Subject: A walking robot for our gait laboratory

Our university group studies how people walk with so little effort. We need a passive dynamic biped: a two-legged robot with knees, whose legs swing mostly by their own weight, with just enough added power to keep it going on a level floor. We need one a year. The first has to be walking for this year's experiments, so please plan nothing that waits for tooling.

It must walk freely on a hard, level indoor floor, with no boom, rail or supply cable, at 0.4 m/s or more. Our energy study assumes a mass of 12.7 kg and a mean electrical power of 11 W while walking. One charge should last 3 hours, an afternoon's session. The supply on board must be 12 V, like our bench supplies. The robot carries no payload.

Our walking lane is 1.0 m wide and has a camera beam 1.2 m above the floor. The robot must pass both with its limbs at full swing.

It will fall, be picked up and be adjusted by students. They need one stop control that cuts all drives and stays off until it is reset. They should be able to adjust and repair the robot with hand tools and standard metric screws and bearings.

We understand that you have a general prototype shop for metal, wood, plastics, sheet work, welding, printing and electronics, with outside suppliers for castings, mouldings, gears, springs, heat treatment, plating and circuit boards.

## Design

**What a step costs**

The beam at 1.2 m allows legs of near human length. I take 360 mm from hip to knee and 390 mm from knee to ankle, with about 80 mm of foot below. I estimate a step of 0.37 m every 0.85 s, which gives 0.44 m/s.

A walker of this kind typically loses what a slope of about 3° would give it: 12.7 kg × 9.81 × 0.37 m × sin 3° = 2.4 J a step. That is under 3 W of mechanical power. With 11 W of electrical power, nothing may draw current just to hold a position.

A motor at the hip could add the energy, but it would drag its gearing through every free swing. I push with the rear ankle instead. A direct ankle motor would have to give 2.5 J in about 0.1 s, or 25 W, and would hang its weight on the foot. A spring gives that push easily, and a 9.5 W gearmotor on the thigh has most of a step to recharge it.

**Keeping the torso upright**

With free hips, the torso would topple. Fixed to one leg, it would pitch with every step. Gears could hold it midway between the legs, but the hips would then need stops of their own. I use four 80 mm links from the two thighs to a crosshead on a 10 mm guide rod. As the legs part, the crosshead slides and the torso bisects their angle. At 30° each way it travels 45 mm, and rubber bumpers at both ends are the hip stops.

The arms must swing against the legs to limit twisting. I join each thigh rigidly to the opposite shoulder, as one crankshaft. A 20 mm stainless tube bypasses the torso, one in front and one behind. Each thigh runs on two 20 × 32 × 7 bearings on the other crankshaft. The robot should weigh 12.7 kg, or 125 N, and I reckon with 140 N. On one leg, this acts about 80 mm to the side, which makes 11.2 N m. If one bypass tube took all of it, the stress at its dowel hole would be about 34 MPa, tripled at the hole's edge to about 100 MPa, against a yield of 205 MPa.

The arms need weight, so the batteries hang there: two sealed lead-acid blocks of 12 V and 2.2 Ah. Lithium cells would be lighter, but the arms would then need ballast. A rope from each crankshaft also draws the opposite arm outward as it swings forward.

**Knees that hold without current**

A magnet taking 2 W in each knee would use over a third of the budget. Instead, a roller on a sprung arm climbs a steel plate as the knee straightens, and drops behind its edge. A solenoid pushes it off with 2.4 N, against 2.4 N × 14 / 58.5 = 0.6 N from the return spring.

With floor contact 100 mm ahead of the leg, the 140 N passes 43 mm ahead of the knee, so I size the knee for 6 N m either way. The stop's pad, 18.5 mm above the axis, takes 325 N. The latch, 26 mm in front of the axis, takes 230 N. The knee runs in needle bearings on a hardened 8 mm shaft.

**Storing and releasing the push**

The spring beside the shank has a rate of 4.4 N/mm and is 35 mm compressed when charged: 154 N. A two-to-one tackle doubles this at the heel, on a lever of 24 to 26 mm, so the ankle gets about 7.6 N m. The push lets the spring out by 26 to 28 mm and gives 2.5 J.

To recharge it, a rope lifts the forefoot. At 50 mm from the ankle it needs about 152 N. It passes between two sheaves at the knee's axis, so the foot can be drawn up while the knee is bent. The motor's crank has a 15 mm throw and needs at most about 152 N × 15 mm = 2.3 N m. That is above the motor's rated 1.3 N m but below its 3.1 N m peak, and it lasts only briefly. The maker must confirm the gears' life at this load.

A pawl then holds the lever without current. Its roller load is 152 × 58 / 28 = 315 N. The hook draws inward slightly, so tripping takes 315 × 0.8 + 2.4 × 14 = 286 N mm. The solenoid gives 10 N × 37 mm = 370 N mm. At a spent battery's 10.5 V that falls to 370 × (10.5 / 12)² = 283 N mm, so a stronger solenoid or an earlier cut-off is needed. A one-way clutch lets the crank run ahead of the standing motor, so the gearbox doesn't brake the push.

The left tackle pulls on the heel bar and the right one on a grooved pulley.

**Feet and falling sideways**

Each foot stands on two curved rails, 180 mm apart between centres. The gap between the two feet's inner rails is 36 mm, with 30 mm between their screw heads. Feet that reached past the robot's middle would collide, so the middle always lies beyond the standing foot's inner edge, here by 18 mm. It must take the next step before it tips. The rails and foot plate are plywood with rubber treads, which are quick to reshape when the gait is tuned. Aluminium bars carry the main loads, and the foot turns on an 8 mm axle that pushes out sideways.

**Making one robot**

For one robot I avoid moulds and castings. Most flat plates are laser cut from 6061 aluminium. Blocks with bearing seats are milled from the same alloy, with related bores cut in one set-up. The hip and crank shafts are turned from stainless steel. The pawl, latch plate and knee shaft are hardened tool steel where something rolls or rubs on them. Bushes are bronze. The leg tubes are drawn aluminium, turned at the ends to fit bored sockets. Pin holes through hubs and tubes are made at assembly, with the axes set parallel. The round eyes that show the robot's front are sintered nylon.

Bearings, solenoids, switches, rod ends and turnbuckles are bought.

**Wiring and assembly**

The batteries feed a relay board in the left head tray, and a controller sits in the right one. A latching mushroom switch cuts both legs' supplies. A foot's contact trips the other leg's pawl. That leg's ankle switch then frees its knee and starts its motor. Leads hang in slack loops past the hip, and each leg has two keyed plugs on the thigh.

The torso frame, rod and crosshead come first, then the crankshafts and thighs. Each bypass tube's clamp is tightened only once its thigh block is on, so that the tube finds its own place. Drives, knees, springs and feet follow, then arms and trays. Ropes and wiring come last, and turnbuckles set the leg ropes.

**Check against the brief**

- **Speed, 0.4 m/s:** to be tested. I expect 0.44 m/s.
- **Free walking:** to be tested. Nothing ties the robot to a supply or rail, but sideways balance depends on timing.
- **Mass, 12.7 kg:** not shown. I estimate 12.4 kg as drawn. The thighs carry no ballast: steel weights and their arms would add 1.9 kg there and make it 12.4 + 1.9 = 14.3 kg. The swing has to be timed without them. Only 0.3 kg is left for the guards, pins and new gearmotors, so the finished robot must be weighed, and lightened if it is over. At 12.7 kg, 2.5 J covers a slope of 3.1°, before losses in the ropes. The push must be measured, and the spring stiffened if it falls short.
- **12 V supply:** met, by two 12 V batteries in parallel.
- **Power, 11 W:** missed, at about 14.9 W: motors 10.7, knee solenoids 2.1, push-off solenoids 1.4 and boards 0.7. The solenoids and boards leave the motors 11 − 4.2 = 6.8 W, so more efficient gearmotors must be found, which may weigh more. The motor current must be measured on the first leg.
- **Three hours:** missed. 53 Wh × 0.7 / 14.9 W = 2.5 h. At 11 W it would be 3.4 h, so the better gearmotors would cure this too.
- **Lane, 1.0 m:** met for width, at 0.88 m with both arms fully out. That leaves 60 mm on each side and nothing steers the robot, so whether it keeps to the lane is to be tested.
- **Beam, 1.2 m:** met, at about 1.1 m over the slack line above the head.
- **Stop control:** met. It latches and cuts all drives.
- **Falls:** not shown. The loads on hips, arms and trays in a fall have to be worked out, then tested.
- **Handling by students:** missed. After a stop, a charged spring stays charged. A knock could then drive the heel onto a student's fingers, so each pawl's lever needs a pin that locks it before the leg is handled, even where the stop has caught it half wound, and the gap at the heel needs a guard. Both have to be worked out: the pin must bear the lever's load at any height, and the guard must also close the gap's sides, where the heel bar and its strop sweep past.
- **No wait for tooling:** met. No piece made for the robot needs a mould or die. Whether it walks this year is open: the changes and bought parts need a dated plan.
- **Hand tools and metric spares:** met for adjustment, and screws and bearings are standard metric ones, except the two link screws with their short threads, which need spares. Changing pressed bearings and pins takes a press, so repair by hand tools alone is missed there. A drawing screw with sleeves, turned by a spanner, and pin punches come with the robot, and have still to be tried on each pressed seat. The one-way clutch sits in a blind bore, so I supply a spare fitted in its shaft, with the crank drilled to match. The foot switch's leads run unbroken to the thigh, so the switch must be unscrewed from the foot, or its leads unsoldered, before a foot comes right away.

The sheaves are small for the 1.2 mm ropes, so the ropes are wearing parts, to be looked over at each charge. A hard knock, by estimate about 19 g, could trip the pawl. If a push is released in the air, the ankle buffer may see 3.3 kN. Both need testing, once the heel bar and foot bars are worked out for that load. If the pawl trips, it needs a stiffer return spring, and a solenoid to match.

The model that follows doesn't have the locking pins, the heel guards or the better gearmotors yet. I hold back its release for these three, the pawl solenoid and the sums still open above; the repair tools and the spare shaft don't delay it.

design.py (build123d, millimetres) builds the pieces and their assembly, and ends with product, the parts list, where each made piece names the folder of its shop programs. Its other words: bodies: what moves as one, the first standing still; joins: how the copies of a body hold; joints: a tree, each at 0 in the pose drawn; stops: copies that meet at the end of a range; loops: pins that close a linkage; couples: gears, screws, belts and cables; followers: pushed along until they touch; springs: their two ends; cables: drawn only; order: each copy with the way it comes from, and how far; show: about six seconds of the product at work; limbs: a latch, tab or flap that bends as part of its piece; yearly: how many are made in a year; spec: the ratings, loads, sizes and flows of such a product; drives: what moves each axis; balances: it walks, flies, swims or balances; tolerances: datums, sizes and fits that matter, by piece. Part 1 of 4:

FILE: design.py
"""Passive dynamic biped with powered ankles: free hip and knees, a bisected torso, counter-swinging arms.

The robot faces -y. Each thigh and the opposite shoulder form one crankshaft; the two are alike, turned half round
about z. From the knees down the legs mirror each other. In a limb's own frame +x is outboard.
"""

from collections import namedtuple
from contextlib import contextmanager
from math import asin, atan2, cos, degrees, radians, sin, sqrt

from build123d import *


THIGH, SHANK, ARM = 360, 390, 365
LEG_X, SHOULDER_X = 80, 235
ANKLE_BACK = 4  # the ankle's axis lies behind the shank tube, which leaves room for the heel bar's buffer
STRIDE, HIP_SWING, LEAN = 18, 30, 4.1
KNEE_BEND, ANKLE_SET, ANKLE_PUSH, ANKLE_GIVE = 70, 9, 32, 2  # ranges of knee and ankle; the toe-up stop lies just past the charged angle
SPLAY, SPLAY_RATIO, SPLAY_RANGE = 19.5, 0.12, (-4, 10.5)

# Fits and standard parts
PRESS, HARD_PRESS, PIN_PRESS, RING_PRESS, SLIP, RUN = 0.03, 0.05, 0.02, 0.01, 0.03, 0.05  # on the diameter
LEAD_IN, SLIT, GLUE_GAP, END_PLAY = 0.4, 1.5, 0.2, 0.2
CORNER = 6.5  # inside corners of the milled blocks
PITCH, FINE_PITCH = {2: 0.4, 3: 0.5, 4: 0.7, 5: 0.8}, {10: 1, 14: 1, 16: 1}
CLEAR = {2: 2.4, 3: 3.4, 4: 4.5, 5: 5.5}
CAP_HEAD = {2: 3.8, 3: 5.5, 4: 7, 5: 8.5}
SUNK_HEAD, HEAD_ROOM = 6.7, 7.5  # for an M3 countersunk and an M4 cap screw
F6804, F6803, F688 = (20, 32, 7, 35, 1.5), (17, 26, 5, 28, 1), (8, 16, 5, 18, 1.1)  # bore, outside, width, flange, its width
PAWL_BEARING, NEEDLE_CUP = (5, 16, 5), (8, 12, 10)  # ball bearing 625, needle bearing HK0810
ROLLER, ROLLER_STUD = (13, 9, 0.5), (5, 13, 7.5)  # cam follower CF5: outside, width, side plate; stud, its length, its thread
CUP_PRESS = 0.02  # a drawn cup takes its size from its seat, N6
PIVOT_D, PIVOT_THREAD, PIVOT_WASHER = 6, 9.5, 1.6  # shoulder screws to ISO 7379, washers to ISO 7089
PIVOT_BORE = PIVOT_D + 0.02  # E7: a pivot's bush closes as it is pressed in
DOWEL, SMALL_DOWEL, SPRING_PIN = 4, 3, (3.5, 32)  # a pin through hub and shaft is drilled and reamed through both at assembly
DOWEL_SEAT, SMALL_DOWEL_SEAT = DOWEL - PIN_PRESS, SMALL_DOWEL - PIN_PRESS
SMALL_WASHER_T, WASHER_T, LARGE_WASHER_T, WIDE_WASHER = 0.5, 0.8, 1, (4.3, 12, 1)  # M3, M4 and M5 to ISO 7089; M4 to ISO 7093
SHIM_D, SHIM_T = 10.5, 1
Coil = namedtuple("Coil", "name d length thread core pad stroke newtons bracket screws_up")  # a tubular solenoid, held by its threaded nose, and its bracket's width
KNEE_COIL, PAWL_COIL = Coil("Solenoid", 13, 27, 10, 6, 10, 4, 2.4, 14, 9), Coil("Pawl solenoid", 20, 40, 14, 8, 8, 2.5, 10, 20, 16)
NOSE_THREAD, SOLENOID_NOSE, IDLE = 8, 5.5, 0.5
SOLENOID_BRACKET, SOLENOID_SCREWS = (12, 4), (3, 9)  # its length, and its height above the screws; the screws behind its front
SWITCH, SWITCH_HOLES = (20, 6.4, 10), (4.75, 7.5)  # subminiature microswitch
BUTTON, BUTTON_OFFSET, BUTTON_TRAVEL, CRANK_PRESSED, HEEL_PRESSED = 3.5, 2.75, 3, 1.7, 1.3  # it changes over at 0.5
SHEAVE_D, SHEAVE_T, SHEAVE_ROOT, ROPE = 13, 6, 11, 1.2  # grooved ball bearing V624
LEG_TUBE, LEG_WALL, ARM_TUBE, ARM_WALL = 22.2, 1.5, 16, 1.5  # the legs are 7/8 inch tube
LEG_BORE, ARM_BORE = LEG_TUBE + 0.1, ARM_TUBE + 0.1  # split collars are bored for the largest drawn tube to EN 754-7
LEG_SOCKET, LEG_SEAT = 22, 23  # the stiff blind sockets are bored H7, and this much of each tube's end is turned to a slip fit in them
THIGH_PIN_Z, FORK_PIN_Z, SHANK_PIN_Z, ANKLE_PIN_Z = -32, 27, -32, 26  # spring pins through the tubes keep hip, knee and ankle parallel

# Torso and bisector
TORSO_IN, TORSO_T, TORSO_FOOT, TORSO_TOP = 36, 8, -16, 128
TORSO_HUB, TORSO_WAIST, TORSO_NECK, NECK_Z, TOP_BAR_H, BOTTOM_BAR_H, LINK_ROOM = 18, 14, 13, 96, 15, 10, (70, 12)
TORSO_SCREW_Y, TOP_SCREW_Z, TOP_HOLE_X = 14.5, (117, 124), 9
FAIRLEAD, FAIRLEAD_Z, FAIRLEAD_HOLE, FAIRLEAD_PITCH, FAIRLEAD_SCREW = (10, 10, 15), 101, (2.5, 4), 4.5, 7  # they keep the arm ropes off the plates, the looms and each other
GUIDE_D, GUIDE_SHOULDER, GUIDE_SEAT = 10, 13, (6, 8)
CROSSHEAD, SLIDER_D, SLIDER_H, SLIDER_FLANGE = (34, 20, 14), 14, 20, 18
COLLAR_D, COLLAR_H, BUMPER_T = 19, 6.5, 4
LINK_PIVOT_SINK, LINK_PIVOT_THREAD = 3.5, 6  # the links' shoulder screws stand in counterbores, so that their threads aren't bent
BYPASS_R, LINK, LINK_T, LINK_EYES, LINK_WINDOWS = 45, 80, 5, (17, 9), ((32, 18), (56, 15))
LINK_X = (19.6, 26.4)  # rear pair, front pair
LINK_BUSH_D, LINK_FLANGE_D, LINK_FLANGE_T = 24, 36, 2.5

# Crankshaft: stations along the hip axis, from the middle of the robot
HIP_TUBE, HIP_BORE, BYPASS_BORE, HIP_COLLAR, HIP_END_D, SHOULDER_SEAT = 20, 14, 16, 22, 19, 17  # bores and the last step
SHAFT_IN, CRANK_OUT, DISC_OUT, SHAFT_OUT, LEAD_HOLE = 39, 59, 127, 248, (211, 8)
CRANK_T, CRANK_H, CRANK_NOSE, CRANK_SCREW = 13, 30, 66, 60.5
DISC_D, DISC_RIM, DISC_HUB, DISC_SCREW, DISC_FACE_SCREW = 75, 88, 32, 4.8, 20

# Thigh block and drive, from the leg's centre plane
BLOCK_IN, HUB_IN, HUB_OUT, HUB_R, BLOCK_NOSE, BLOCK_FOOT = -20, 1, 28, 20, 75, -42
THIGH_TUBE_TOP, THIGH_CLAMP, JAW_ROOT = -22, (-15.5, -27), 8  # a cross slit under the hub frees both jaws as far as their root
DRIVE_X, DRIVE_Z, DRIVE_SCREW_X = 14.5, 35, 10.6
HOUSING_Y, HOUSING_TOP, HOUSING_SCREW_Y = (-28, 19), 48, (-15, 14.5)
MOTOR_D, MOTOR_L, MOTOR_Y, MOTOR_PILOT, MOTOR_PCD, MOTOR_SHAFT = 26, 72, -54, 13, 20, (8, 21)
MOUNT_W, MOUNT_T, MOUNT_TOP, MOUNT_TUBE, FLANGE_Y, TIE_SCREWS = 32, 5, 52, 28.5, (-30, -20), (12.5, 11.5)
SPIGOT_D, SPIGOT_L, SPIGOT_BORE = 26, 3, 22  # centres the motor on the crank's bearings
CLUTCH, CLUTCH_HUB, CLUTCH_Y = (12, 12), 17, -44.5  # drawn-cup roller clutch HF0812
THROW, PAST_CENTRE, WEB_T, WEB_W, BALL_SPACER = 15, 20, 8, 16, 4  # the drive crank
SWITCH_BRACKET_X, SWITCH_BRACKET_Y, SWITCH_BRACKET_T, SWITCH_BRACKET_H = (-14, 17), (11, 20.5), (5, 3), 24  # holds the switch that the crank's web presses
BALL_D, BALL_W, ROD_END_L, ROD_END_THREAD = 11, 8, 27, 10  # rod ends to DIN ISO 12240-4
BUCKLE_L, BUCKLE_THREAD, BUCKLE_DROP, STUDS, NUT_M5 = 55, 10, 68, (60, 40), (8, 4.7)
TRIM_Y, TRIM_Z, TRIM_T, TRIM_BLOCK, TRIM_SCREW_Y, TRIM_SCREW_Z = (-120, -58), (-6, 20), 3, 24, (-108, -66), (0, 14)

# Lever, pawl and their frame
FRAME_T, FRAME_Y, FRAME_TOP, FRAME_SCREWS = 4, (-36, 22), -22, ((-11, -32), (11, -32), (-8, -136))
BRACKET_Z, BRACKET_IN, BRACKET_EAR, BRACKET_CLAMP_Y, SPRING_EYE = (-143, -129), -26, 28, 15.5, (-19, 23.5)
LEVER_PIVOT, LEVER_ARM, LEVER_TAIL, LEVER_H, LEVER_T, LEVER_X, LEVER_UP = (-21, -136), 58, 32, 13, 8, 44, 14
ROLLER_ARM, LEVER_BUSH_D, LEVER_SHOULDER, LEVER_FLOAT, ROPE_X = 28, 8, 25, 0.8, 25
PAWL_DROP, PAWL_T, PAWL_EDGE, PAWL_BOSS, PAWL_PUSH = 64.5, 5, 6, 11, 37
PAWL_BITE, PAWL_THROAT, PAWL_BACK, PAWL_STOP, PAWL_STOP_HOLE = 2, 8.6, 15.5, (2.5, -28), 9
PAWL_DRAW, PAWL_GAPE, PAWL_ROOT = 0.8, 17.5, 6.5  # how far the hook's face is centred behind the pivot; the throat's height and its radii
COIL_NOTCH = (-3, 22)  # in the lever frame, so that the solenoid pushes in the pawl's plane
STOP_ARM, STOP_HOLE, PAWL_SWING, LATCH_SWING = 10, 4.6, 10.2, 9.2  # a pin in a wide hole ends the swing of pawl and latch
RETURN_ARM, RETURN_SPRING, RETURN_POCKET = 14, (5, 0.4, 12, 20), 6  # outside, wire, fitted, free: 2.4 N
SEAT = (9, 14, 12)
LEG_SOCKET_BODY, PLUG_Y, PLUG_Z, PLUG_SCREW = (12, 16, 26), -28, {"power": -57, "signal": -85}, 9.5
PLUG_NOSE, PLUG_GRIP, PLUG_PITCH, PLUG_KEY = (7, 8, 9), (10, 9, 9), 3, {"power": 2.5, "signal": -2.5}  # each plug's key fits its own socket only
PLUG_LATCH, PLUG_BARB, PLUG_WAY = (4, 5.3, 6), (2, 0.5), (-11, 10)  # the latch's width and faces, its barb; the power leads' hole in the plug plate
GROMMET = (7, 12.5, 1.2)  # bore, lips, their thickness

# Knee
KNEE_R, FORK_W, FORK_GAP, FORK_TOP, FORK_ROOF, FORK_SOCKET = 20, 40, 25.2, 38, 13, 16
KNEE_CLAMP_X, FORK_CLAMP_Z, SHANK_CLAMP_Z, SLIT_DEPTH = 15, 29, -35, 19
TONGUE_W, TONGUE_R, TONGUE_TOP, SHANK_W, SHANK_TOP, SHANK_FOOT, SHANK_SOCKET = 23, 12, 8, 38, -14, -40, -18  # the tongue inside the fork
KNEE_PIN, THRUST_WASHER, HEAD_SINK = 8, (20, 12.5, 1), 4.5
KNEE_HEAD, FORK_TOP_SCREWS = 11, (4.5, -15.5)
STOP_W, STOP_T, STOP_TOP, STOP_SCREW_Z, STOP_CHAMFER, PAD_T = 22, 12, 24, (4, -24), 4, 3
STOP_LIP = (6, 3)  # hooks under the shank block, and takes the latch's pull off the screws
LATCH_PIVOT, LATCH_REACH, LATCH_T, LATCH_X = (-26, -12), 58.5, 7, -15.5
LATCH_HUB, LATCH_TAIL, LATCH_SHOULDER, LATCH_FLOAT = (11, 16), 4, 40, 0.4  # the hub reaches past the roller's track, so that the pull doesn't cock it
LEDGE_Y, CATCH_T, CATCH_FRONT, CATCH_TOP, CATCH_SCREWS = -28, 5, -18, 60, ((-13, 6), (8, 8))
DROP_IN, CATCH_DOWEL = 0.15, (10, 18)  # the plate is turned about the knee shaft until the roller has this play, and then pinned
GUIDE_X, GUIDE_T, GUIDE_PIN, GUIDE_SHEAVE_Y = 36, 10, 6, 6.7

# Drawbar spring: 4.4 N/mm, about 7.6 N m at the ankle when charged, 2.5 J a push
SPRING_X, HANGER, SPRING_TOP = 37, (10, -28), -72
MAIN_SPRING = (32, 3.2, 100, 135)  # outside, wire, fitted when charged, free
LOOP_WIRE, LOOP_R, LOOP_L, LOOP_THREAD, LOOP_OUT, CAP_T, CAP_SPIGOT = 3, 5.5, 154, 20, 5.5, 4, (25, 6)

# Rigging
TACKLE_PITCH, TACKLE_T, WRAP, BIGHT, EYELET_W, EYELET_RIM = 24, 5, (SHEAVE_ROOT + ROPE) / 2, 2.6, 1.6, 1.3
STROP_BUSH_W, SLEEVE_L = 4, 7
TOE_STROP, HEEL_STROP, PULLEY_STROP = 40, 46, 72  # between the centres of their eyes
HOOK_R, HOOK_WIRE, HOOK_SWEEP, TURNBUCKLE_L, SHORT_TURNBUCKLE_L = 5.5, 3, 280, 92, 62
STAY_X, STAY_PIN, STAY_ROOM, STAY_LEAN, ADJUSTER_LEAN = 60, 7.8, 3.6, 4, 7
EYE_RISE, EYE_R, EYE_WIRE = 6.5, 4.2, 2.4
SNAP_HOOK, SNAP_HOOK_AT = (7.5, 3.5, 30, 4), (-146, 86, 86)  # inside radii, their distance, wire; where it hangs
KNEE_SPRING = (14, 1.2, 69)  # outside, wire, length inside the loops

# Ankle and foot
ANKLE_W, ANKLE_Y, ANKLE_Z, ANKLE_TOP = 81.6, 12, 13, 11
ANKLE_AXLE = (8, 110)  # a plain hardened shaft, which pushes out to either side and frees the whole foot
ANKLE_BOSS, ANKLE_SOCKET, ANKLE_CLAMP_Z = (19, -21, 33), 11, 27  # half width, front, top; the tube ends above the bearings' bore
ANKLE_TAIL, ANKLE_BUTTON_X, BUFFER = (32, -7), 27, (4, 12)  # the ledge for the toe-up stop screw, and the switch and buffer that the heel bar presses
BAR_IN, BAR_T, BAR_Z, BAR_NOSE, BAR_BOSS = 42, 8, (-25, -6), -104, 10
CROSS_Y, CROSS_T, CROSS_SCREW_Z = (-36, -64), 8, (-11, -20)
OUTRIGGER, OUTRIGGER_Y, OUTRIGGER_SEAT = (14, 2), -92, 8  # carries the outer rail from both foot bars
HEEL_R, HEEL_D, HEEL_PIN, PULLEY_R, PULLEY_L, PULLEY_SCREW, PULLEY_GROOVE, GROOVE_W = 26, 10, (8, 5), 25, 15, 12, 10, 4.5
PULLEY_RIM, PULLEY_ROOT, PULLEY_PIN = 57, 38, -ANKLE_SET - ANKLE_PUSH / 2
HEEL_BRACKET, HEEL_LEDGE, HEEL_SCREW_X = (38, 12, 10), -5, (18, 32)
SOLE_T, RAIL_T, RAIL_DEPTH, TREAD_T, RAIL_FLAT = 6, 12, 63, 3, 4
INNER_RAIL, OUTER_RAIL = (-56, -52, 80, 25, 55, 60), (124, -47, 120, 25, 60, 57)  # x, y, sole radius, its half angle, end radius, its angle
PLATE_Y, PLATE_NOTCH, PLATE_ROUND, TOE_EYE = (-125, -40, 10), 72, 8, (58, -50)
LUG, LUG_SCREWS = (2 * (TOE_EYE[0] - BAR_IN - BAR_T), 18), (5.5, -19)  # takes the charge rope's eye into the foot bar
RAIL_SCREWS, PLATE_SCREW_Y = ((-56, -54), (-56, -108), (124, -4), (124, -70), (124, -114)), -75
TOE_BOARD_Y, TOE_BOARD_H = -115, 24
PADDLE_W, PADDLE_TIP, PADDLE_NECK, PADDLE_CHAMFER, PADDLE_T, PADDLE_BEND = 50, 40, 18, 8, 0.25, (-48, 27, 1.5, 30.5)  # y, angle, radius, leg
PADDLE_Z, PADDLE_SEAT, PADDLE_SCREW_Y, PADDLE_FREE, PADDLE_LIFT, KEEL_T, KEEL_FRONT, FOOT_BUTTON_Y = -60, (-26, -10), (-22, -14), 11, 5, 8, -50, -44

# Shoulder and arm
SHOULDER, SHOULDER_TOP, PIVOT_DROP, SHOULDER_PIN = (26, 34, 36), 14, 14.5, 7
CHEEK_GAP, CHEEK_T, CHEEK_W, CHEEK_SCREWS = 37.5, 6, 22, ((-7, -21), (-7, -35))
CHEEK_OUTER_SCREW = (6, -36)  # in one cheek only, which leaves the clamp's other jaw free
CHEEK_BUSH, CHEEK_FLANGE = 8, (12, 1.6)
ARM_CLAMP_Z, ARM_SOCKET, ARM_CLAMP_SCREW = (-41, -15), -18, (15.5, -30)
UPRIGHT_AT, UPRIGHT_LEAN, UPRIGHT, UPRIGHT_SCREW, UPRIGHT_EYE = (-2, 45), 17, (12, 8, 96), 5.5, 89
SPLAY_CLAMP_X, SPLAY_CLAMP, SPLAY_SCREW_Z = 146, (12, 28, 50), (22, -14.5)
SPLAY_LEVER, SPLAY_LEAN, SPLAY_HOLES = (12, 6, 164), 36, (77, 87, 97, 107, 117, 127)
BATTERY, BATTERY_X, BATTERY_FOOT = (35, 60, 178), 10, -330  # sealed lead-acid 12 V 2.2 Ah
CARRIER_W, CARRIER_H, CARRIER_Z, CARRIER_SCREW_X, CARRIER_RAIL = 34, 10, (-205, -335), (-13, 5), (12, 4)

# Head
TRAY, TRAY_GAP, WALL_T, FLOOR_T = (140, 200, 30), 7, 6, 6
WALL_SCREW_Z, FLOOR_SCREWS, NECK_SCREWS, WIRE_HOLE, RIBBON_HOLE_Y = (7, 23), (42, 68), ((17, 30), 8), (21, 34, 16), 80
STOP_TAGS = (4, 3)
STOP_SWITCH, STOP_AT, STOP_TRAVEL, STOP_SOCKET = (16, 28), (26, 17), 3, (-33, 5.5)  # in the left tray's rear wall, and each pole's socket on the relay board
EYE_X, EYE_D, EYE_BACK, PUPIL_D, PUPIL_SEAT = 45, 48, 9, 17, 18
BOARD, BOARD_X, BOARD_HOLES, STANDOFF = (100, 170, 2), 85, (45, 80), 10
SOCKET_X, SOCKET_STEP, POWER_PITCH, SIGNAL_PITCH = -43, 18, 3.96, 2.5  # JST VH for the loads and XH for the switches, along each board's inner edge
BATTERY_PITCH, STOP_PITCH = 5, 5.5  # XT30 for the batteries and Mini-Fit for the stop switch, so that no plug fits a socket of another kind
POWER_SOCKETS = ("left knee", "left push-off", "left motor", "left battery", "right battery", "right motor", "right push-off", "right knee")
SIGNAL_SOCKETS = ("right charged", "left ankle", "left foot", "right foot", "right ankle", "left charged")
RIBBON_WAYS, RIBBON_PITCH, RIBBON_AT = 10, 1.27, {"Relay board": (36, 40), "Controller board": (36, -40)}

# Wiring
POWER_WIRE, COIL_WIRE, SIGNAL_WIRE = 1.8, 1.4, 1.2
TAPE_W, TAPE_T, TAPE_LOOP, LEG_BULGE, HIP_BULGE, PLATE_BULGE = 20, 0.5, 6, 8.6, 7, 11
THIGH_TAPE_Z, SHANK_TAPE_Z, HIP_TAPE_X, PLATE_TAPE_Z, FUSE_AT = (190, 66), (-57, -340), 185, 86, (32, 25, -131)
TIE_W, TIE_T, TIE_PITCH, BYPASS_TIE_X, BYPASS_LOOP, THIGH_TIE_Z = 2.5, 1, 5, -17, (4.2, 13.5), {"left": 205, "right": 52}
THIN_TAPE_T, LATCH_TAPE_Z = 0.2, 41

X, Y, Z, ORIGIN = Vector(1, 0, 0), Vector(0, 1, 0), Vector(0, 0, 1), (0, 0, 0)
UPWARD, DOWNWARD = (Align.CENTER, Align.CENTER, Align.MIN), (Align.CENTER, Align.CENTER, Align.MAX)
BOTH = (1, -1)


def polar(radius, angle):
    return radius * cos(radians(angle)), radius * sin(radians(angle))


def crosshead_height(swing):
    across, up = polar(BYPASS_R, swing)
    return up + sqrt(LINK**2 - across**2)


def torso_half(z):
    return TORSO_HUB - (TORSO_HUB - TORSO_NECK) * (z - TORSO_WAIST) / (NECK_Z - TORSO_WAIST)


def rail_course(rail):
    """Half a rail's edge from its lowest point up, as (radius, angle) arcs and (0, length) flats."""
    sole, sweep, end, turn = rail[2:]
    risen = sole - polar(sole, sweep)[0] + polar(RAIL_FLAT, sweep)[1] + polar(end, sweep)[0] - polar(end, sweep + turn)[0]
    return [(sole, sweep), (0, RAIL_FLAT), (end, turn), (0, (RAIL_DEPTH - risen) / sin(radians(sweep + turn)))]


def rail_reach(rail, pitch):
    """How far the tread lies below the ankle when the foot is pitched toe down."""
    sole, sweep, end = rail[2:5]
    y, z, radius = rail[1], sole - SOLE_T - RAIL_DEPTH, sole
    if pitch > sweep:
        y -= polar(sole - end, sweep)[1] + polar(RAIL_FLAT, sweep)[0]
        z, radius = z - polar(sole - end, sweep)[0] + polar(RAIL_FLAT, sweep)[1], end
    return radius + TREAD_T - polar(y, pitch)[1] - polar(z, pitch)[0]


HIP_Z = max(polar(THIGH + SHANK, lean)[0] - polar(ANKLE_BACK, lean)[1] + rail_reach(rail, lean + ANKLE_SET) for lean in (LEAN - STRIDE, LEAN + STRIDE) for rail in (INNER_RAIL, OUTER_RAIL))
HIP_STOPS = (crosshead_height(-HIP_SWING) - SLIDER_H / 2, crosshead_height(HIP_SWING) + SLIDER_H / 2)
CRANK_X = CRANK_OUT - CRANK_T / 2
FRAME_OUT = HUB_OUT + FRAME_T
WEB_Y = HOUSING_Y[1] + F688[4] + SHIM_T + END_PLAY
ROD_Y = WEB_Y + WEB_T + BALL_SPACER + BALL_W / 2
LEVER_SWING = LEVER_UP + degrees(asin((THROW + polar(THROW, PAST_CENTRE)[0] - polar(LEVER_ARM, LEVER_UP)[1]) / LEVER_ARM)) + 0.1  # with the rod's slant; it pays out 29 of rope, and the push takes 26.5
ROLLER_AT = Vector(LEVER_PIVOT) + Vector(polar(ROLLER_ARM, LEVER_UP))
PAWL_Y, PAWL_Z = ROLLER_AT.X, ROLLER_AT.Y - PAWL_BEARING[1] / 2 + PAWL_DROP
PAWL_X = FRAME_OUT + 2 * LARGE_WASHER_T + PAWL_T / 2
PAWL_PIN = Vector(PAWL_Y, PAWL_Z) + Vector(PAWL_STOP).rotate(Axis.Z, PAWL_SWING / 2)
STOP_OFFSET = (STOP_HOLE - SMALL_DOWEL) / 2
SEAT_Y = PAWL_Y - PAWL_EDGE - RETURN_SPRING[2] + RETURN_POCKET
LATCH_TOP = LATCH_PIVOT[1] + LATCH_REACH
LATCH_POCKET_Y = LATCH_PIVOT[0] + LATCH_TAIL / 2 + RETURN_SPRING[2]
LINE_X = GUIDE_X + (GUIDE_T + SHEAVE_T) / 2 + WASHER_T
TRAY_X = (TRAY_GAP + TRAY[0]) / 2
TOE_STOP = Vector(0, *polar(HEEL_R, ANKLE_SET - ANKLE_GIVE)) - Z * HEEL_D / 2
PUSH_STOP_Y = polar(HEEL_R, ANKLE_SET + ANKLE_PUSH)[0] - HEEL_D / 2
OUTRIGGER_Z = sum(BAR_Z) / 2
SOCKET_MOUTH = Vector(HUB_OUT - LEG_SOCKET_BODY[0] / 2, PLUG_Y - LEG_SOCKET_BODY[1] / 2)

# Each solenoid: the middle of its bracket's front, the way it pushes, and its kind
TRIPPER = (Vector(PAWL_X, PAWL_Y - PAWL_EDGE - IDLE - SOLENOID_NOSE, PAWL_Z - PAWL_PUSH), Y, PAWL_COIL)
RELEASER = (Vector(-(FORK_W + KNEE_COIL.bracket) / 2 - CATCH_T, LATCH_PIVOT[0] + ROLLER[0] / 2 + IDLE + SOLENOID_NOSE, LATCH_TOP), -Y, KNEE_COIL)

# Each switch: the place on its mounting face beside the free button's tip, the way the button points, and the way its body lies
PARKED = Z.rotate(Axis.Y, PAST_CENTRE)
CHARGE_SWITCH = (Y * SWITCH_BRACKET_Y[1] + PARKED * (THROW + WEB_W / 2 - CRANK_PRESSED), -PARKED, PARKED.cross(Y))
ANKLE_SWITCH = {s: (Vector(s * ANKLE_BUTTON_X, PUSH_STOP_Y + HEEL_PRESSED, ANKLE_TOP), Y, X * s) for s in BOTH}
FOOT_SWITCH = (Vector(-KEEL_T / 2, FOOT_BUTTON_Y, PADDLE_Z), -Z, Y)


def switch_screws(tip, way, along):
    return [tip - way * (BUTTON + SWITCH_HOLES[1]) + along * (BUTTON_OFFSET + s * SWITCH_HOLES[0]) for s in BOTH]


def solenoid_screws(front, way, coil):
    return [(spot.Y, spot.Z) for spot in (front + Z * coil.screws_up - way * along for along in SOLENOID_SCREWS)]


def plug_screws():
    return [(PLUG_Y, z + s * PLUG_SCREW) for z in PLUG_Z.values() for s in BOTH]


# Features. "way" points out of the face that the tool enters.
def block(x, y, z, mode=Mode.ADD):
    with Locations((min(x), min(y), min(z))):
        Box(abs(x[1] - x[0]), abs(y[1] - y[0]), abs(z[1] - z[0]), align=Align.MIN, mode=mode)


def across(width):
    return -width / 2, width / 2


def post(d, low, high, mode=Mode.ADD):
    with Locations((0, 0, low)):
        Cylinder(d / 2, high - low, align=UPWARD, mode=mode)


def drill(spots, way, d, depth):
    with Locations(*[Plane(spot, z_dir=way) for spot in spots]):
        Cylinder(d / 2, depth, align=DOWNWARD, mode=Mode.SUBTRACT)


def sink(spots, way, d, mouth):
    with Locations(*[Plane(spot, z_dir=way) for spot in spots]):
        Cone(d / 2 - 0.1, mouth / 2, (mouth - d) / 2 + 0.1, align=DOWNWARD, mode=Mode.SUBTRACT)


def tap(spots, way, size, depth, blind=True):
    drill(spots, way, size, depth)
    if blind:
        drill(spots, way, size - PITCH[size], depth + 2 * PITCH[size])


def seat(spots, way, d, depth, through=False):
    """A reamed or bored hole with a lead-in."""
    drill(spots, way, d, depth)
    sink(spots, way, d, d + 2 * LEAD_IN)
    if through:
        sink([Vector(spot) - way * depth for spot in spots], -way, d, d + 2 * LEAD_IN)


def pinch(spots, way, size, width):
    """A clamp screw's hole: clear as far as the slit, tapped beyond it."""
    drill(spots, way, CLEAR[size], width / 2)
    tap(spots, way, size, width, blind=False)


def pin_hole(z, y=0):
    """For a spring pin, fore and aft through a tube and its socket."""
    drill([(0, y + LEG_TUBE, z)], Y, SPRING_PIN[0], 2 * LEG_TUBE)


def outline(plane, corners, radius=0):
    with BuildSketch(plane, mode=Mode.PRIVATE) as shape:
        with BuildLine():
            Polyline(*corners, close=True)
        make_face()
        if radius:
            fillet(shape.vertices(), radius)
    return shape.sketch


def slab(plane, corners, thickness, radius=0):
    extrude(outline(plane, corners, radius), thickness / 2, both=True)


def teardrop(plane, large, small, length):
    """Two circles, the small one up the sketch's y, joined by their tangents."""
    angle = degrees(asin((large - small) / length))
    (x0, y0), (x1, y1) = polar(large, angle), polar(small, angle)
    with BuildSketch(plane, mode=Mode.PRIVATE) as shape:
        with BuildLine():
            ThreePointArc((-x0, y0), (0, -large), (x0, y0))
            Line((x0, y0), (x1, length + y1))
            ThreePointArc((x1, length + y1), (0, length + small), (-x1, length + y1))
            Line((-x1, length + y1), (-x0, y0))
        make_face()
    return shape.sketch


def turned(steps, bore=0, lead=LEAD_IN):
    """Revolves (diameter, length) steps up from z = 0, with a chamfer on both ends and both mouths."""
    corners, z = [], 0
    for d, length in steps:
        corners += [(d / 2, z), (d / 2, z + length)]
        z += length
    first, last, r = steps[0][0] / 2, steps[-1][0] / 2, bore / 2
    if lead:
        corners = [(first - lead, 0), (first, lead), *corners[1:-1], (last, z - lead), (last - lead, z)]
    inside = [(r + lead, z), (r, z - lead), (r, lead), (r + lead, 0)] if bore and lead else [(r, z), (r, 0)]
    revolve(outline(Plane.XZ, corners + inside), Axis.Z)


def tube(d, wall, length):
    with BuildPart() as piece:
        post(d, 0, length)
        post(d - 2 * wall, 0, length, Mode.SUBTRACT)
    return piece.part


def leg_tube(length, pins):
    with BuildPart() as piece:
        turned([(LEG_SOCKET - SLIP, LEG_SEAT), (LEG_TUBE, length - 2 * LEG_SEAT), (LEG_SOCKET - SLIP, LEG_SEAT)])
        post(LEG_TUBE - 2 * LEG_WALL, 0, length, Mode.SUBTRACT)
        for z in pins:
            pin_hole(z)
    return piece.part


def hexagon(flats, low, high, mode=Mode.ADD):
    corners = [polar(flats / 2 / cos(radians(30)), 60 * k) for k in range(6)]
    extrude(outline(Plane.XY.offset(low), corners), high - low, dir=Z, mode=mode)


# Torso
def make_torso_plate():
    with BuildPart() as plate:
        half = [(TORSO_HUB, TORSO_FOOT), (TORSO_HUB, TORSO_WAIST), (TORSO_NECK, NECK_Z), (TORSO_NECK, TORSO_TOP)]
        slab(Plane.YZ, half + [(-y, z) for y, z in reversed(half)], TORSO_T)
        seat([(TORSO_T / 2, 0, 0)], X, F6803[1] - RING_PRESS, TORSO_T, through=True)
        drill([(TORSO_T / 2, 0, z) for z in TOP_SCREW_Z], X, CLEAR[3], TORSO_T)
        tap([(0, s * TORSO_SCREW_Y, TORSO_FOOT) for s in BOTH], -Z, 3, 7)
        tap([(0, -TORSO_NECK, FAIRLEAD_Z + FAIRLEAD_SCREW)], -Y, 3, 7)
    return plate.part


def make_fairlead():
    width, depth, height = FAIRLEAD
    with BuildPart() as lead:
        block(across(width), across(depth), (-depth / 2, height - depth / 2))
        drill([(width / 2, 0, z) for z in across(FAIRLEAD_PITCH)], X, FAIRLEAD_HOLE[0], width)
        for s in BOTH:
            sink([(s * width / 2, 0, z) for z in across(FAIRLEAD_PITCH)], X * s, *FAIRLEAD_HOLE)
        drill([(0, depth / 2, FAIRLEAD_SCREW)], Y, CLEAR[3], depth)
    return lead.part


def make_top_bar():
    with BuildPart() as bar:
        Box(2 * TORSO_IN, 2 * TORSO_NECK, TOP_BAR_H, align=DOWNWARD)
        seat([(0, 0, -TOP_BAR_H)], -Z, GUIDE_D, GUIDE_SEAT[1])
        for s in BOTH:
            tap([(s * TORSO_IN, 0, z - TORSO_TOP) for z in TOP_SCREW_Z], X * s, 3, 9)
            tap([(s * x, t * NECK_SCREWS[1], 0) for x in NECK_SCREWS[0] for t in BOTH], Z, 4, TOP_BAR_H, blind=False)
        tap([(s * TOP_HOLE_X, -TORSO_NECK, -TOP_BAR_H / 2) for s in BOTH], -Y, 4, 7)
    return bar.part


def make_bottom_bar():
    with BuildPart() as bar:
        Box(2 * (TORSO_IN + TORSO_T), 2 * TORSO_HUB, BOTTOM_BAR_H, align=DOWNWARD)
        with BuildSketch():
            with Locations(*[(0, s * (TORSO_HUB + 2)) for s in BOTH]):
                SlotOverall(*LINK_ROOM)  # the links pass here at full swing
        extrude(amount=-BOTTOM_BAR_H, mode=Mode.SUBTRACT)
        seat([ORIGIN], Z, GUIDE_D, GUIDE_SEAT[0])
        drill([(s * (TORSO_IN + TORSO_T / 2), t * TORSO_SCREW_Y, 0) for s in BOTH for t in BOTH], Z, CLEAR[3], BOTTOM_BAR_H)
    return bar.part


def make_guide_rod():
    """The lower stop collar stands on its shoulder; the upper one lies against the top bar."""
    shoulder = HIP_STOPS[0] - BUMPER_T - COLLAR_H
    with BuildPart() as rod:
        turned([(GUIDE_D - RUN, GUIDE_SEAT[0] - 0.5), (GUIDE_SHOULDER, shoulder - TORSO_FOOT), (GUIDE_D - RUN, TORSO_TOP - TOP_BAR_H + GUIDE_SEAT[1] - 0.5 - shoulder)])
    return rod.part


def make_stop_collar():
    with BuildPart() as collar:
        turned([(COLLAR_D, COLLAR_H)], GUIDE_D)
        tap([(COLLAR_D / 2, 0, COLLAR_H / 2)], X, 3, COLLAR_D / 2, blind=False)
    return collar.part


def make_hip_bumper():
    return tube(SLIDER_FLANGE, 3.8, BUMPER_T)


def make_crosshead():
    with BuildPart() as head:
        Box(*CROSSHEAD)
        seat([(0, 0, CROSSHEAD[2] / 2)], Z, SLIDER_D, CROSSHEAD[2], through=True)
        tap([(CROSSHEAD[0] / 2, 0, 0)], X, 5, CROSSHEAD[0], blind=False)
        for s in BOTH:
            seat([X * s * CROSSHEAD[0] / 2], X * s, PIVOT_D, LINK_PIVOT_SINK)
    return head.part


def make_crosshead_bush():
    flange = (SLIDER_H - CROSSHEAD[2]) / 2
    with BuildPart() as bush:
        turned([(SLIDER_FLANGE, flange), (SLIDER_D + PRESS, SLIDER_H - flange)], GUIDE_D)
    return bush.part


def make_bisector_link():
    with BuildPart() as link:
        extrude(teardrop(Plane.YZ, *LINK_EYES, LINK), LINK_T / 2, both=True)
        seat([(LINK_T / 2, 0, 0)], X, LINK_BUSH_D, LINK_T)
        seat([(LINK_T / 2, 0, LINK)], X, PIVOT_D, LINK_T)
        for z, d in LINK_WINDOWS:
            drill([(LINK_T / 2, 0, z)], X, d, LINK_T)
    return link.part


def make_link_bush():
    with BuildPart() as bush:
        turned([(LINK_FLANGE_D, LINK_FLANGE_T), (LINK_BUSH_D + HARD_PRESS, LINK_T + LINK_FLANGE_T)], HIP_TUBE + HARD_PRESS)  # the bore closes as it is pressed in
    return bush.part


def make_link_ring():
    with BuildPart() as ring:
        turned([(LINK_FLANGE_D, LINK_FLANGE_T)], LINK_BUSH_D)
    return ring.part


# Crankshafts
def make_shoulder_shaft():
    hub_in, hub_out = LEG_X + HUB_IN - F6804[4], LEG_X + HUB_OUT + F6804[4]
    stations = [SHAFT_IN, TORSO_IN + TORSO_T + F6803[4], CRANK_OUT, hub_in, hub_out, DISC_OUT, SHOULDER_X - SHOULDER[0] / 2, SHAFT_OUT]
    diameters = [F6803[0], HIP_TUBE - SLIP, HIP_COLLAR, F6804[0], HIP_TUBE - SLIP, HIP_END_D - SLIP, SHOULDER_SEAT - SLIP]
    with BuildPart() as shaft:
        turned([(d, b - a) for d, a, b in zip(diameters, stations, stations[1:])], HIP_BORE)
        drill([(HIP_COLLAR, 0, x - SHAFT_IN) for x in (CRANK_X, SHOULDER_X + SHOULDER_PIN)], X, DOWEL_SEAT, 2 * HIP_COLLAR)
        drill([(0, HIP_COLLAR, LEAD_HOLE[0] - SHAFT_IN)], Y, LEAD_HOLE[1], HIP_COLLAR)  # way out for the battery leads
    return shaft.part


def make_hip_crank():
    with BuildPart() as crank:
        block(across(CRANK_T), (-CRANK_NOSE, 0), across(CRANK_H))
        Cylinder(CRANK_H / 2, CRANK_T, rotation=(0, 90, 0))
        seat([(CRANK_T / 2, y, 0) for y in (0, -BYPASS_R)], X, HIP_TUBE, CRANK_T, through=True)
        drill([(CRANK_T / 2, -BYPASS_R / 2, 0)], X, 14, CRANK_T)
        seat([(0, 0, CRANK_H / 2)], Z, DOWEL_SEAT, CRANK_H)
        pinch([(0, -CRANK_SCREW, CRANK_H / 2)], Z, 4, CRANK_H)
        block(across(CRANK_T), (-CRANK_NOSE, -BYPASS_R), across(SLIT), Mode.SUBTRACT)
    return crank.part


def make_bypass_tube():
    with BuildPart() as bypass:
        turned([(HIP_TUBE - RUN, CRANK_OUT + LEG_X + HUB_OUT)], BYPASS_BORE)
        drill([(HIP_TUBE, 0, CRANK_OUT + LEG_X + DRIVE_X)], X, DOWEL_SEAT, 2 * HIP_TUBE)
    return bypass.part


def make_hip_disc():
    length = DISC_OUT - LEG_X - HUB_OUT - F6804[4]
    with BuildPart() as disc:
        turned([(23.5, 1), (DISC_HUB, 7.5), (DISC_D, 2), (DISC_D - 6, 3), (DISC_D, length - 15.5), (DISC_RIM, 2)], HIP_TUBE)
        tap([(DISC_HUB / 2, 0, DISC_SCREW)], X, 4, DISC_HUB / 2, blind=False)
        tap([(0, s * DISC_FACE_SCREW, length) for s in BOTH], Z, 4, length, blind=False)
    return disc.part


# Thigh
def make_thigh_block():
    hub = HUB_OUT - HUB_IN
    with BuildPart() as thigh:
        block((HUB_IN, HUB_OUT), (-BLOCK_NOSE, HUB_R), across(2 * HUB_R))
        block((HUB_IN, HUB_OUT), across(2 * HUB_R), (BLOCK_FOOT, -HUB_R))
        fillet([e for e in thigh.edges().filter_by(Axis.X) if (e.center() - Vector(DRIVE_X, -HUB_R, -HUB_R)).length < 1], CORNER)
        block((BLOCK_IN, HUB_IN), across(2 * HUB_R), (BLOCK_FOOT, THIGH_TUBE_TOP))
        seat([(HUB_OUT, 0, 0)], X, F6804[1] - RING_PRESS, hub, through=True)
        seat([(HUB_OUT, -BYPASS_R, 0)], X, HIP_TUBE, hub, through=True)
        seat([(0, 0, BLOCK_FOOT)], -Z, LEG_SOCKET, THIGH_TUBE_TOP - BLOCK_FOOT)
        pin_hole(THIGH_PIN_Z)
        seat([(DRIVE_X, -BYPASS_R, HUB_R)], Z, DOWEL_SEAT, 2 * HUB_R)
        tap([(DRIVE_X + s * DRIVE_SCREW_X, y, HUB_R) for s in BOTH for y in HOUSING_SCREW_Y], Z, 3, 8)
        tap([(HUB_OUT, TRIM_SCREW_Y[1], z) for z in TRIM_SCREW_Z], X, 4, hub, blind=False)
        tap([(HUB_OUT, *spot) for spot in FRAME_SCREWS[:2]], X, 4, 9.5)
        pinch([(THIGH_CLAMP[0], -HUB_R, THIGH_CLAMP[1])], -Y, 4, 2 * HUB_R)
        block((BLOCK_IN, -1), across(SLIT), (BLOCK_FOOT, THIGH_TUBE_TOP), Mode.SUBTRACT)
        block((BLOCK_IN, JAW_ROOT), (-BLOCK_NOSE, HUB_R), (THIGH_TUBE_TOP, THIGH_TUBE_TOP + SLIT), Mode.SUBTRACT)
    return thigh.part


def make_thigh_tube():
    return leg_tube(THIGH + THIGH_TUBE_TOP - FORK_SOCKET, (THIGH_TUBE_TOP - THIGH_PIN_Z, THIGH + THIGH_TUBE_TOP - FORK_PIN_Z))


def tie_screws(y):
    return [(s * TIE_SCREWS[0], y, t * TIE_SCREWS[1]) for s in BOTH for t in BOTH]


def make_crank_housing():
    foot, nose = HUB_R - DRIVE_Z, FLANGE_Y[0] - SPIGOT_L
    with BuildPart() as housing:
        block(across(HUB_OUT - HUB_IN), (FLANGE_Y[1], HOUSING_Y[1]), (foot, HOUSING_TOP - DRIVE_Z))
        block(across(MOUNT_W), FLANGE_Y, (foot, MOUNT_TOP - DRIVE_Z))
        with BuildSketch(Plane.XZ.offset(-FLANGE_Y[0])):
            Circle((SPIGOT_D - SLIP) / 2)
        extrude(amount=SPIGOT_L)
        drill([Y * nose], -Y, SPIGOT_BORE, HOUSING_Y[0] - nose)
        seat([(0, HOUSING_Y[1], 0)], Y, F688[1] - RING_PRESS, HOUSING_Y[1] - HOUSING_Y[0], through=True)
        drill([(s * DRIVE_SCREW_X, y, HOUSING_TOP - DRIVE_Z) for s in BOTH for y in HOUSING_SCREW_Y], Z, CLEAR[3], HOUSING_TOP - HUB_R)
        tap(tie_screws(FLANGE_Y[0]), -Y, 3, 7)
    return housing.part


def make_motor_mount():
    """A square plate for the motor, on a tube that sits on the crank housing's spigot."""
    length = FLANGE_Y[0] - MOTOR_Y
    with BuildPart() as mount:
        block(across(MOUNT_W), (0, MOUNT_T), (HUB_R - DRIVE_Z + 0.5, MOUNT_TOP - DRIVE_Z))
        with BuildSketch(Plane.XZ):
            Circle(MOUNT_TUBE / 2)
        extrude(amount=-length)
        seat([Y * length], Y, SPIGOT_D, length - MOUNT_T)
        seat([ORIGIN], -Y, MOTOR_PILOT, MOUNT_T)
        drill([(x, 0, z) for x, z in motor_screws()] + tie_screws(0), -Y, CLEAR[3], MOUNT_T)
    return mount.part


def make_switch_bracket():
    foot, (base, upright) = HOUSING_TOP - DRIVE_Z, SWITCH_BRACKET_T
    with BuildPart() as bracket:
        block(SWITCH_BRACKET_X, SWITCH_BRACKET_Y, (foot, foot + base))
        block(SWITCH_BRACKET_X, (SWITCH_BRACKET_Y[1] - upright, SWITCH_BRACKET_Y[1]), (foot, foot + SWITCH_BRACKET_H))
        drill([(s * DRIVE_SCREW_X, HOUSING_SCREW_Y[1], foot) for s in BOTH], -Z, CLEAR[3], base)
        tap(switch_screws(*CHARGE_SWITCH), Y, 2, upright, blind=False)
    return bracket.part


def motor_screws():
    return [polar(MOTOR_PCD / 2, 45 + 90 * k) for k in range(4)]


def make_drive_shaft():
    collar = HOUSING_Y[0] - F688[4] - CLUTCH_Y
    with BuildPart() as shaft:
        turned([(CLUTCH_HUB, collar - 1), (SHIM_D, 1), (F688[0], WEB_Y + WEB_T - CLUTCH_Y - collar)])
        seat([ORIGIN], -Z, CLUTCH[0] - CUP_PRESS, CLUTCH[1])  # the clutch's seat
        drill([ORIGIN], -Z, CLUTCH[0] - 0.3, CLUTCH[1] + 0.6)
        drill([(F688[0], 0, WEB_Y + WEB_T / 2 - CLUTCH_Y)], X, SMALL_DOWEL_SEAT, 2 * F688[0])
    return shaft.part


def make_drive_crank():
    with BuildPart() as crank:
        extrude(teardrop(Plane.XZ, WEB_W / 2, WEB_W / 2, THROW), WEB_T / 2, both=True)
        seat([(0, -WEB_T / 2, 0)], -Y, F688[0], WEB_T)
        tap([(0, -WEB_T / 2, THROW)], -Y, 5, WEB_T, blind=False)
        drill([(WEB_W / 2, 0, 0)], X, SMALL_DOWEL_SEAT, WEB_W)
    return crank.part


def make_bearing_shim():
    return tube(SHIM_D, (SHIM_D - F688[0] - 0.1) / 2, SHIM_T)


def make_ball_spacer():
    return tube(7.5, 1.2, BALL_SPACER)


def make_trim_cheek():
    with BuildPart() as cheek:
        block(across(TRIM_T), TRIM_Y, TRIM_Z)
        drill([(TRIM_T / 2, y, z) for y in TRIM_SCREW_Y for z in TRIM_SCREW_Z], X, CLEAR[4], TRIM_T)
    return cheek.part


def make_trim_block():
    width = HUB_OUT - HUB_IN
    with BuildPart() as trim:
        block(across(width), across(TRIM_BLOCK), TRIM_Z)
        tap([(width / 2, 0, z) for z in TRIM_SCREW_Z], X, 4, width, blind=False)
    return trim.part


def make_lever_bracket():
    height, middle = BRACKET_Z[1] - BRACKET_Z[0], LEVER_PIVOT[1]
    corners = [(BRACKET_IN, BRACKET_EAR), (BRACKET_IN, -BRACKET_EAR), (HUB_OUT, -BRACKET_EAR), (HUB_OUT, HUB_R), (-6, HUB_R), (-13, BRACKET_EAR)]
    with BuildPart() as bracket:
        slab(Plane.XY, corners, height)
        fillet([e for e in bracket.edges().filter_by(Axis.Z) if abs(e.center().X - corners[4][0]) < 0.1], 8)
        seat([(0, 0, height / 2)], Z, LEG_BORE, height, through=True)
        tap([(SPRING_EYE[0], s * SPRING_EYE[1], height / 2) for s in BOTH], Z, 4, height, blind=False)
        tap([(HUB_OUT, LEVER_PIVOT[0], 0)], X, 5, 11)
        tap([(HUB_OUT, FRAME_SCREWS[2][0], FRAME_SCREWS[2][1] - middle)], X, 4, 9.5)
        drill([(BRACKET_IN, BRACKET_CLAMP_Y, 0)], -X, CLEAR[4], -BRACKET_IN)
        tap([(0, BRACKET_CLAMP_Y, 0)], -X, 4, 11)
        block(across(SLIT), (0, HUB_R), across(height), Mode.SUBTRACT)
    return bracket.part

def solenoid_bracket(coil, face):
    """Its x points up. Above the solenoid, the face that is screwed to the plate lies this far from the axis."""
    length, half, top = SOLENOID_BRACKET[0], coil.bracket / 2, coil.screws_up + SOLENOID_BRACKET[1]
    with BuildPart() as bracket:
        block((-half, half), (-half, half), (-length, 0))
        block((half, top), (-face, half), (-length, 0))
        tap([ORIGIN], Z, coil.thread, length, blind=False)
        tap([(coil.screws_up, half, -along) for along in SOLENOID_SCREWS], Y, 3, half + face, blind=False)
    return bracket.part


def make_solenoid_bracket():
    return solenoid_bracket(KNEE_COIL, KNEE_COIL.bracket / 2)


def make_pawl_solenoid_bracket():
    return solenoid_bracket(PAWL_COIL, PAWL_X - FRAME_OUT)


def make_lever_frame():
    low, high = (TRIPPER[0].Z + z for z in across(COIL_NOTCH[1]))
    notch = [(FRAME_Y[0], high), (COIL_NOTCH[0], high), (COIL_NOTCH[0], low), (FRAME_Y[0], low)]
    corners = [(FRAME_Y[1], FRAME_TOP), (-HUB_R, FRAME_TOP), (FRAME_Y[0], BLOCK_FOOT), *notch, (FRAME_Y[0], BRACKET_Z[0]), (FRAME_Y[1], BRACKET_Z[0])]
    face = lambda spots: [(FRAME_T / 2, y, z) for y, z in spots]
    with BuildPart() as frame:
        slab(Plane.YZ, corners, FRAME_T, 3)
        drill(face(FRAME_SCREWS), X, CLEAR[4], FRAME_T)
        drill(face(solenoid_screws(*TRIPPER)), X, CLEAR[3], FRAME_T)
        seat(face([LEVER_PIVOT]), X, PIVOT_D, FRAME_T)
        seat(face([(PAWL_PIN.X, PAWL_PIN.Y)]), X, DOWEL_SEAT, FRAME_T)
        tap(face([(PAWL_Y, PAWL_Z)]), X, 5, FRAME_T, blind=False)
        tap(face([(SEAT_Y - SEAT[1] + 3.5, PAWL_Z + RETURN_ARM), *plug_screws()]), X, 3, FRAME_T, blind=False)
    return frame.part


def make_plug_plate():
    top, low = PLUG_Z["power"] + LEG_SOCKET_BODY[2] / 2, PLUG_Z["signal"] - LEG_SOCKET_BODY[2] / 2
    with BuildPart() as plate:
        slab(Plane.YZ, [(FRAME_Y[0], top), (FRAME_Y[0], low), (0, low), (HUB_R, low + 16), (HUB_R, top)], FRAME_T, 2)
        drill([(FRAME_T / 2, y, z) for y, z in plug_screws()], X, CLEAR[3], FRAME_T)
        drill([(FRAME_T / 2, PLUG_WAY[0], PLUG_Z["power"])], X, PLUG_WAY[1], FRAME_T)
    return plate.part


def make_charge_lever():
    end = LEVER_ARM + LEVER_H / 2
    with BuildPart() as lever:
        slab(Plane.YZ, [(y, s * LEVER_H / 2) for y, s in ((-LEVER_TAIL, 1), (-LEVER_TAIL, -1), (end, -1), (end, 1))], LEVER_T, 1.5)
        seat([(-LEVER_T / 2, 0, 0)], -X, LEVER_BUSH_D, LEVER_T)
        seat([(-LEVER_T / 2, ROLLER_ARM, 0)], -X, PAWL_BEARING[0] - PIN_PRESS, LEVER_T)
        tap([(-LEVER_T / 2, LEVER_ARM, 0)], -X, 5, LEVER_T, blind=False)
        drill([(-LEVER_T / 2, y, 0) for y in (-LEVER_TAIL + 8, 14, 43)], -X, CLEAR[4], LEVER_T)
    return lever.part


def make_lever_bush():
    """It is longer than the lever is thick, so that it alone sets the float under the screw's head."""
    flange = LEVER_X - LEVER_T / 2 - FRAME_OUT - LEVER_FLOAT / 2
    with BuildPart() as bush:
        turned([(12, flange), (LEVER_BUSH_D + PRESS, LEVER_SHOULDER - FRAME_T - LEVER_FLOAT - flange)], PIVOT_BORE, 0.3)
    return bush.part


def make_rope_spool():
    groove, length = ROPE_X - DRIVE_X - BALL_W / 2, LEVER_X - LEVER_T / 2 - DRIVE_X - BALL_W / 2
    with BuildPart() as spool:
        turned([(7.5, groove - 3), (16, 2), (11, 2), (16, 2), (11, 2), (16, 2), (8.5, length - groove - 7)], 5.1, 0.3)
    return spool.part


def make_pawl():
    # The hook's face is an arc about a point just behind the pivot, so the roller's 315 N draws it in by 0.7 degrees; past the tip, the roller throws it aside
    throat, tip = [(y, -sqrt(PAWL_DROP**2 + PAWL_DRAW**2 - (y - PAWL_DRAW) ** 2)) for y in (PAWL_THROAT, -PAWL_BITE)]
    ramp = [(-PAWL_BITE, -PAWL_DROP - 2), (7, -PAWL_DROP - 10), (PAWL_BACK, -PAWL_DROP + 1)]
    top, nose = RETURN_ARM + 5, PAWL_GAPE - PAWL_DROP
    with BuildPart() as pawl:
        with BuildSketch(Plane.YZ) as shape:
            with BuildLine():
                Polyline(tip, *ramp, (PAWL_BACK, -PAWL_PUSH), (PAWL_EDGE, 0), (PAWL_EDGE, top), (-PAWL_EDGE, top), (-PAWL_EDGE, nose), (PAWL_THROAT, nose), throat)
                ThreePointArc(throat, (0, -PAWL_DROP), tip)
            make_face()
            Circle(PAWL_BOSS)
            fillet([v for v in shape.vertices() if 1 < abs(v.Y) < PAWL_BOSS], 2.5)
            fillet([v for v in shape.vertices() if abs(v.X - PAWL_THROAT) < 0.01 and v.Y < -PAWL_PUSH], PAWL_ROOT)
        extrude(amount=PAWL_T / 2, both=True)
        seat([(PAWL_T / 2, 0, 0)], X, PAWL_BEARING[1] - RING_PRESS, PAWL_T)
        drill([(PAWL_T / 2, *PAWL_STOP)], X, PAWL_STOP_HOLE, PAWL_T)
    return pawl.part


def make_spring_seat():
    with BuildPart() as holder:
        block((0, SEAT[0]), (-SEAT[1], 0), across(SEAT[2]))
        drill([(PAWL_X - FRAME_OUT, 0, 0)], Y, RETURN_SPRING[0] + 0.5, RETURN_POCKET)
        drill([(SEAT[0], 3.5 - SEAT[1], 0)], X, CLEAR[3], SEAT[0])
    return holder.part


def make_return_spring():
    return tube(*RETURN_SPRING[:3])


# Knee
def fork_top_screws():
    return [(s * FORK_TOP_SCREWS[0], FORK_TOP_SCREWS[1], FORK_TOP) for s in BOTH]


def make_knee_fork():
    """The slanted back of the cheeks is the stop that the shank block meets when the knee is fully bent."""
    cheek, normal, slope = -SHANK_TOP - 0.5, Vector(polar(-SHANK_TOP, KNEE_BEND - 90)), Vector(polar(1, KNEE_BEND))
    chin = (-sqrt(KNEE_R**2 - cheek**2), -cheek)
    stop_top = normal + slope * ((KNEE_R - normal.X) / slope.X)
    heel = polar(cheek, KNEE_BEND - 100)
    with BuildPart() as fork:
        with BuildSketch(Plane.YZ):
            with BuildLine():
                Polyline(heel, normal + slope * 2, stop_top, (KNEE_R, FORK_TOP), (-KNEE_R, FORK_TOP), (-KNEE_R, 0))
                RadiusArc((-KNEE_R, 0), chin, -KNEE_R)
                Line(chin, (0, -cheek))
                RadiusArc((0, -cheek), heel, -cheek)
            make_face()
        extrude(amount=FORK_W / 2, both=True)
        block(across(FORK_GAP), across(2 * KNEE_R), (-KNEE_R, FORK_ROOF), Mode.SUBTRACT)
        seat([(FORK_W / 2, 0, 0)], X, KNEE_PIN, FORK_W, through=True)
        seat([(0, 0, FORK_TOP)], Z, LEG_SOCKET, FORK_TOP - FORK_SOCKET)
        pin_hole(FORK_PIN_Z)
        tap(fork_top_screws(), Z, 3, 7)
        tap([(FORK_W / 2, y, z) for y, z in CATCH_SCREWS], X, 4, FORK_W, blind=False)
        for s in BOTH:
            seat([(s * FORK_W / 2, *CATCH_DOWEL)], X * s, SMALL_DOWEL_SEAT, 7)
            pinch([(s * KNEE_CLAMP_X, -KNEE_R, FORK_CLAMP_Z)], -Y, 4, 2 * KNEE_R)
            drill([(s * KNEE_CLAMP_X, -KNEE_R, FORK_CLAMP_Z)], -Y, HEAD_ROOM, HEAD_SINK)
        block(across(FORK_W), across(SLIT), (FORK_TOP - SLIT_DEPTH, FORK_TOP), Mode.SUBTRACT)
    return fork.part


def make_shank_block():
    with BuildPart() as shank:
        block(across(SHANK_W), across(2 * KNEE_R), (SHANK_FOOT, SHANK_TOP))
        with BuildSketch(Plane.YZ):
            with BuildLine():
                Polyline((0, TONGUE_R), (-KNEE_R + 6, TONGUE_R), (-KNEE_R, TONGUE_TOP), (-KNEE_R, SHANK_TOP), (TONGUE_R + CORNER, SHANK_TOP))
                RadiusArc((TONGUE_R + CORNER, SHANK_TOP), (TONGUE_R, SHANK_TOP + CORNER), CORNER)
                Line((TONGUE_R, SHANK_TOP + CORNER), (TONGUE_R, 0))
                RadiusArc((TONGUE_R, 0), (0, TONGUE_R), -TONGUE_R)
            make_face()
        extrude(amount=TONGUE_W / 2, both=True)
        seat([(TONGUE_W / 2, 0, 0)], X, NEEDLE_CUP[1] - CUP_PRESS, TONGUE_W, through=True)
        seat([(0, 0, SHANK_FOOT)], -Z, LEG_SOCKET, SHANK_SOCKET - SHANK_FOOT)
        pin_hole(SHANK_PIN_Z)
        tap([(0, -KNEE_R, STOP_SCREW_Z[0])], -Y, 4, 9.5)
        tap([(0, -KNEE_R, STOP_SCREW_Z[1])], -Y, 4, KNEE_R - 4, blind=False)
        for s in BOTH:
            tap([(s * SHANK_W / 2, *HANGER)], X * s, 5, 8.5)
        drill([(s * LATCH_X, -KNEE_R, LATCH_PIVOT[1] - RETURN_ARM) for s in BOTH], -Y, RETURN_SPRING[0] + 0.2, LATCH_POCKET_Y + KNEE_R)
        pinch([(s * KNEE_CLAMP_X, KNEE_R, SHANK_CLAMP_Z) for s in BOTH], Y, 4, 2 * KNEE_R)
        block(across(SHANK_W), across(SLIT), (SHANK_FOOT, SHANK_FOOT + SLIT_DEPTH), Mode.SUBTRACT)
    return shank.part


def knee_shaft_steps():
    """As (diameter, length): the head, the press seat in the fork's inboard cheek, the needles' track, a neck, and the rope guide's pin."""
    cheek = (FORK_W - FORK_GAP) / 2 - 0.8
    return [(KNEE_HEAD, CATCH_T), (KNEE_PIN + PRESS, cheek), (KNEE_PIN - RING_PRESS, FORK_W - cheek), (KNEE_PIN - 0.5, GUIDE_X - GUIDE_T / 2 - FORK_W / 2), (GUIDE_PIN - RUN, GUIDE_T)]


def make_knee_shaft():
    with BuildPart() as shaft:
        turned(knee_shaft_steps())
    return shaft.part


def make_thrust_washer():
    outside, bore, thickness = THRUST_WASHER
    with BuildPart() as washer:
        revolve(outline(Plane.XZ, [(bore / 2, 0), (outside / 2, 0), (outside / 2, thickness - 0.5), (outside / 2 - 0.5, thickness), (bore / 2, thickness)]), Axis.Z)
    return washer.part


def make_knee_stop():
    with BuildPart() as stop:
        block(across(STOP_W), (-KNEE_R - STOP_T, -KNEE_R), (SHANK_FOOT, STOP_TOP))
        chamfer(stop.edges().filter_by(Axis.Y).group_by(Axis.Z)[-1], STOP_CHAMFER)
        block(across(STOP_W), (-KNEE_R - STOP_T, STOP_LIP[0] - KNEE_R), (SHANK_FOOT - STOP_LIP[1], SHANK_FOOT))
        block(across(STOP_W), (-KNEE_R - PAD_T, -KNEE_R), (FORK_ROOF - 1, STOP_TOP), Mode.SUBTRACT)
        drill([(0, -KNEE_R, z) for z in STOP_SCREW_Z], Y, CLEAR[4], STOP_T)
        seat([(STOP_W / 2, *LATCH_PIVOT)], X, PIVOT_D, STOP_W, through=True)
        seat([(STOP_W / 2, LATCH_PIVOT[0] - STOP_OFFSET, LATCH_PIVOT[1] + STOP_ARM)], X, SMALL_DOWEL_SEAT, STOP_W, through=True)
    return stop.part


def make_knee_pad():
    with BuildPart() as pad:
        Box(STOP_W, PAD_T, STOP_TOP - FORK_ROOF, align=UPWARD)
        chamfer(pad.edges().filter_by(Axis.Y).group_by(Axis.Z)[-1], STOP_CHAMFER)
    return pad.part


def latch_half(z):
    """Half the latch arm's depth, which tapers from above the hub to the roller."""
    return LATCH_HUB[0] / 2 - max(z - LATCH_HUB[1], 0) / (LATCH_REACH + 5 - LATCH_HUB[1])
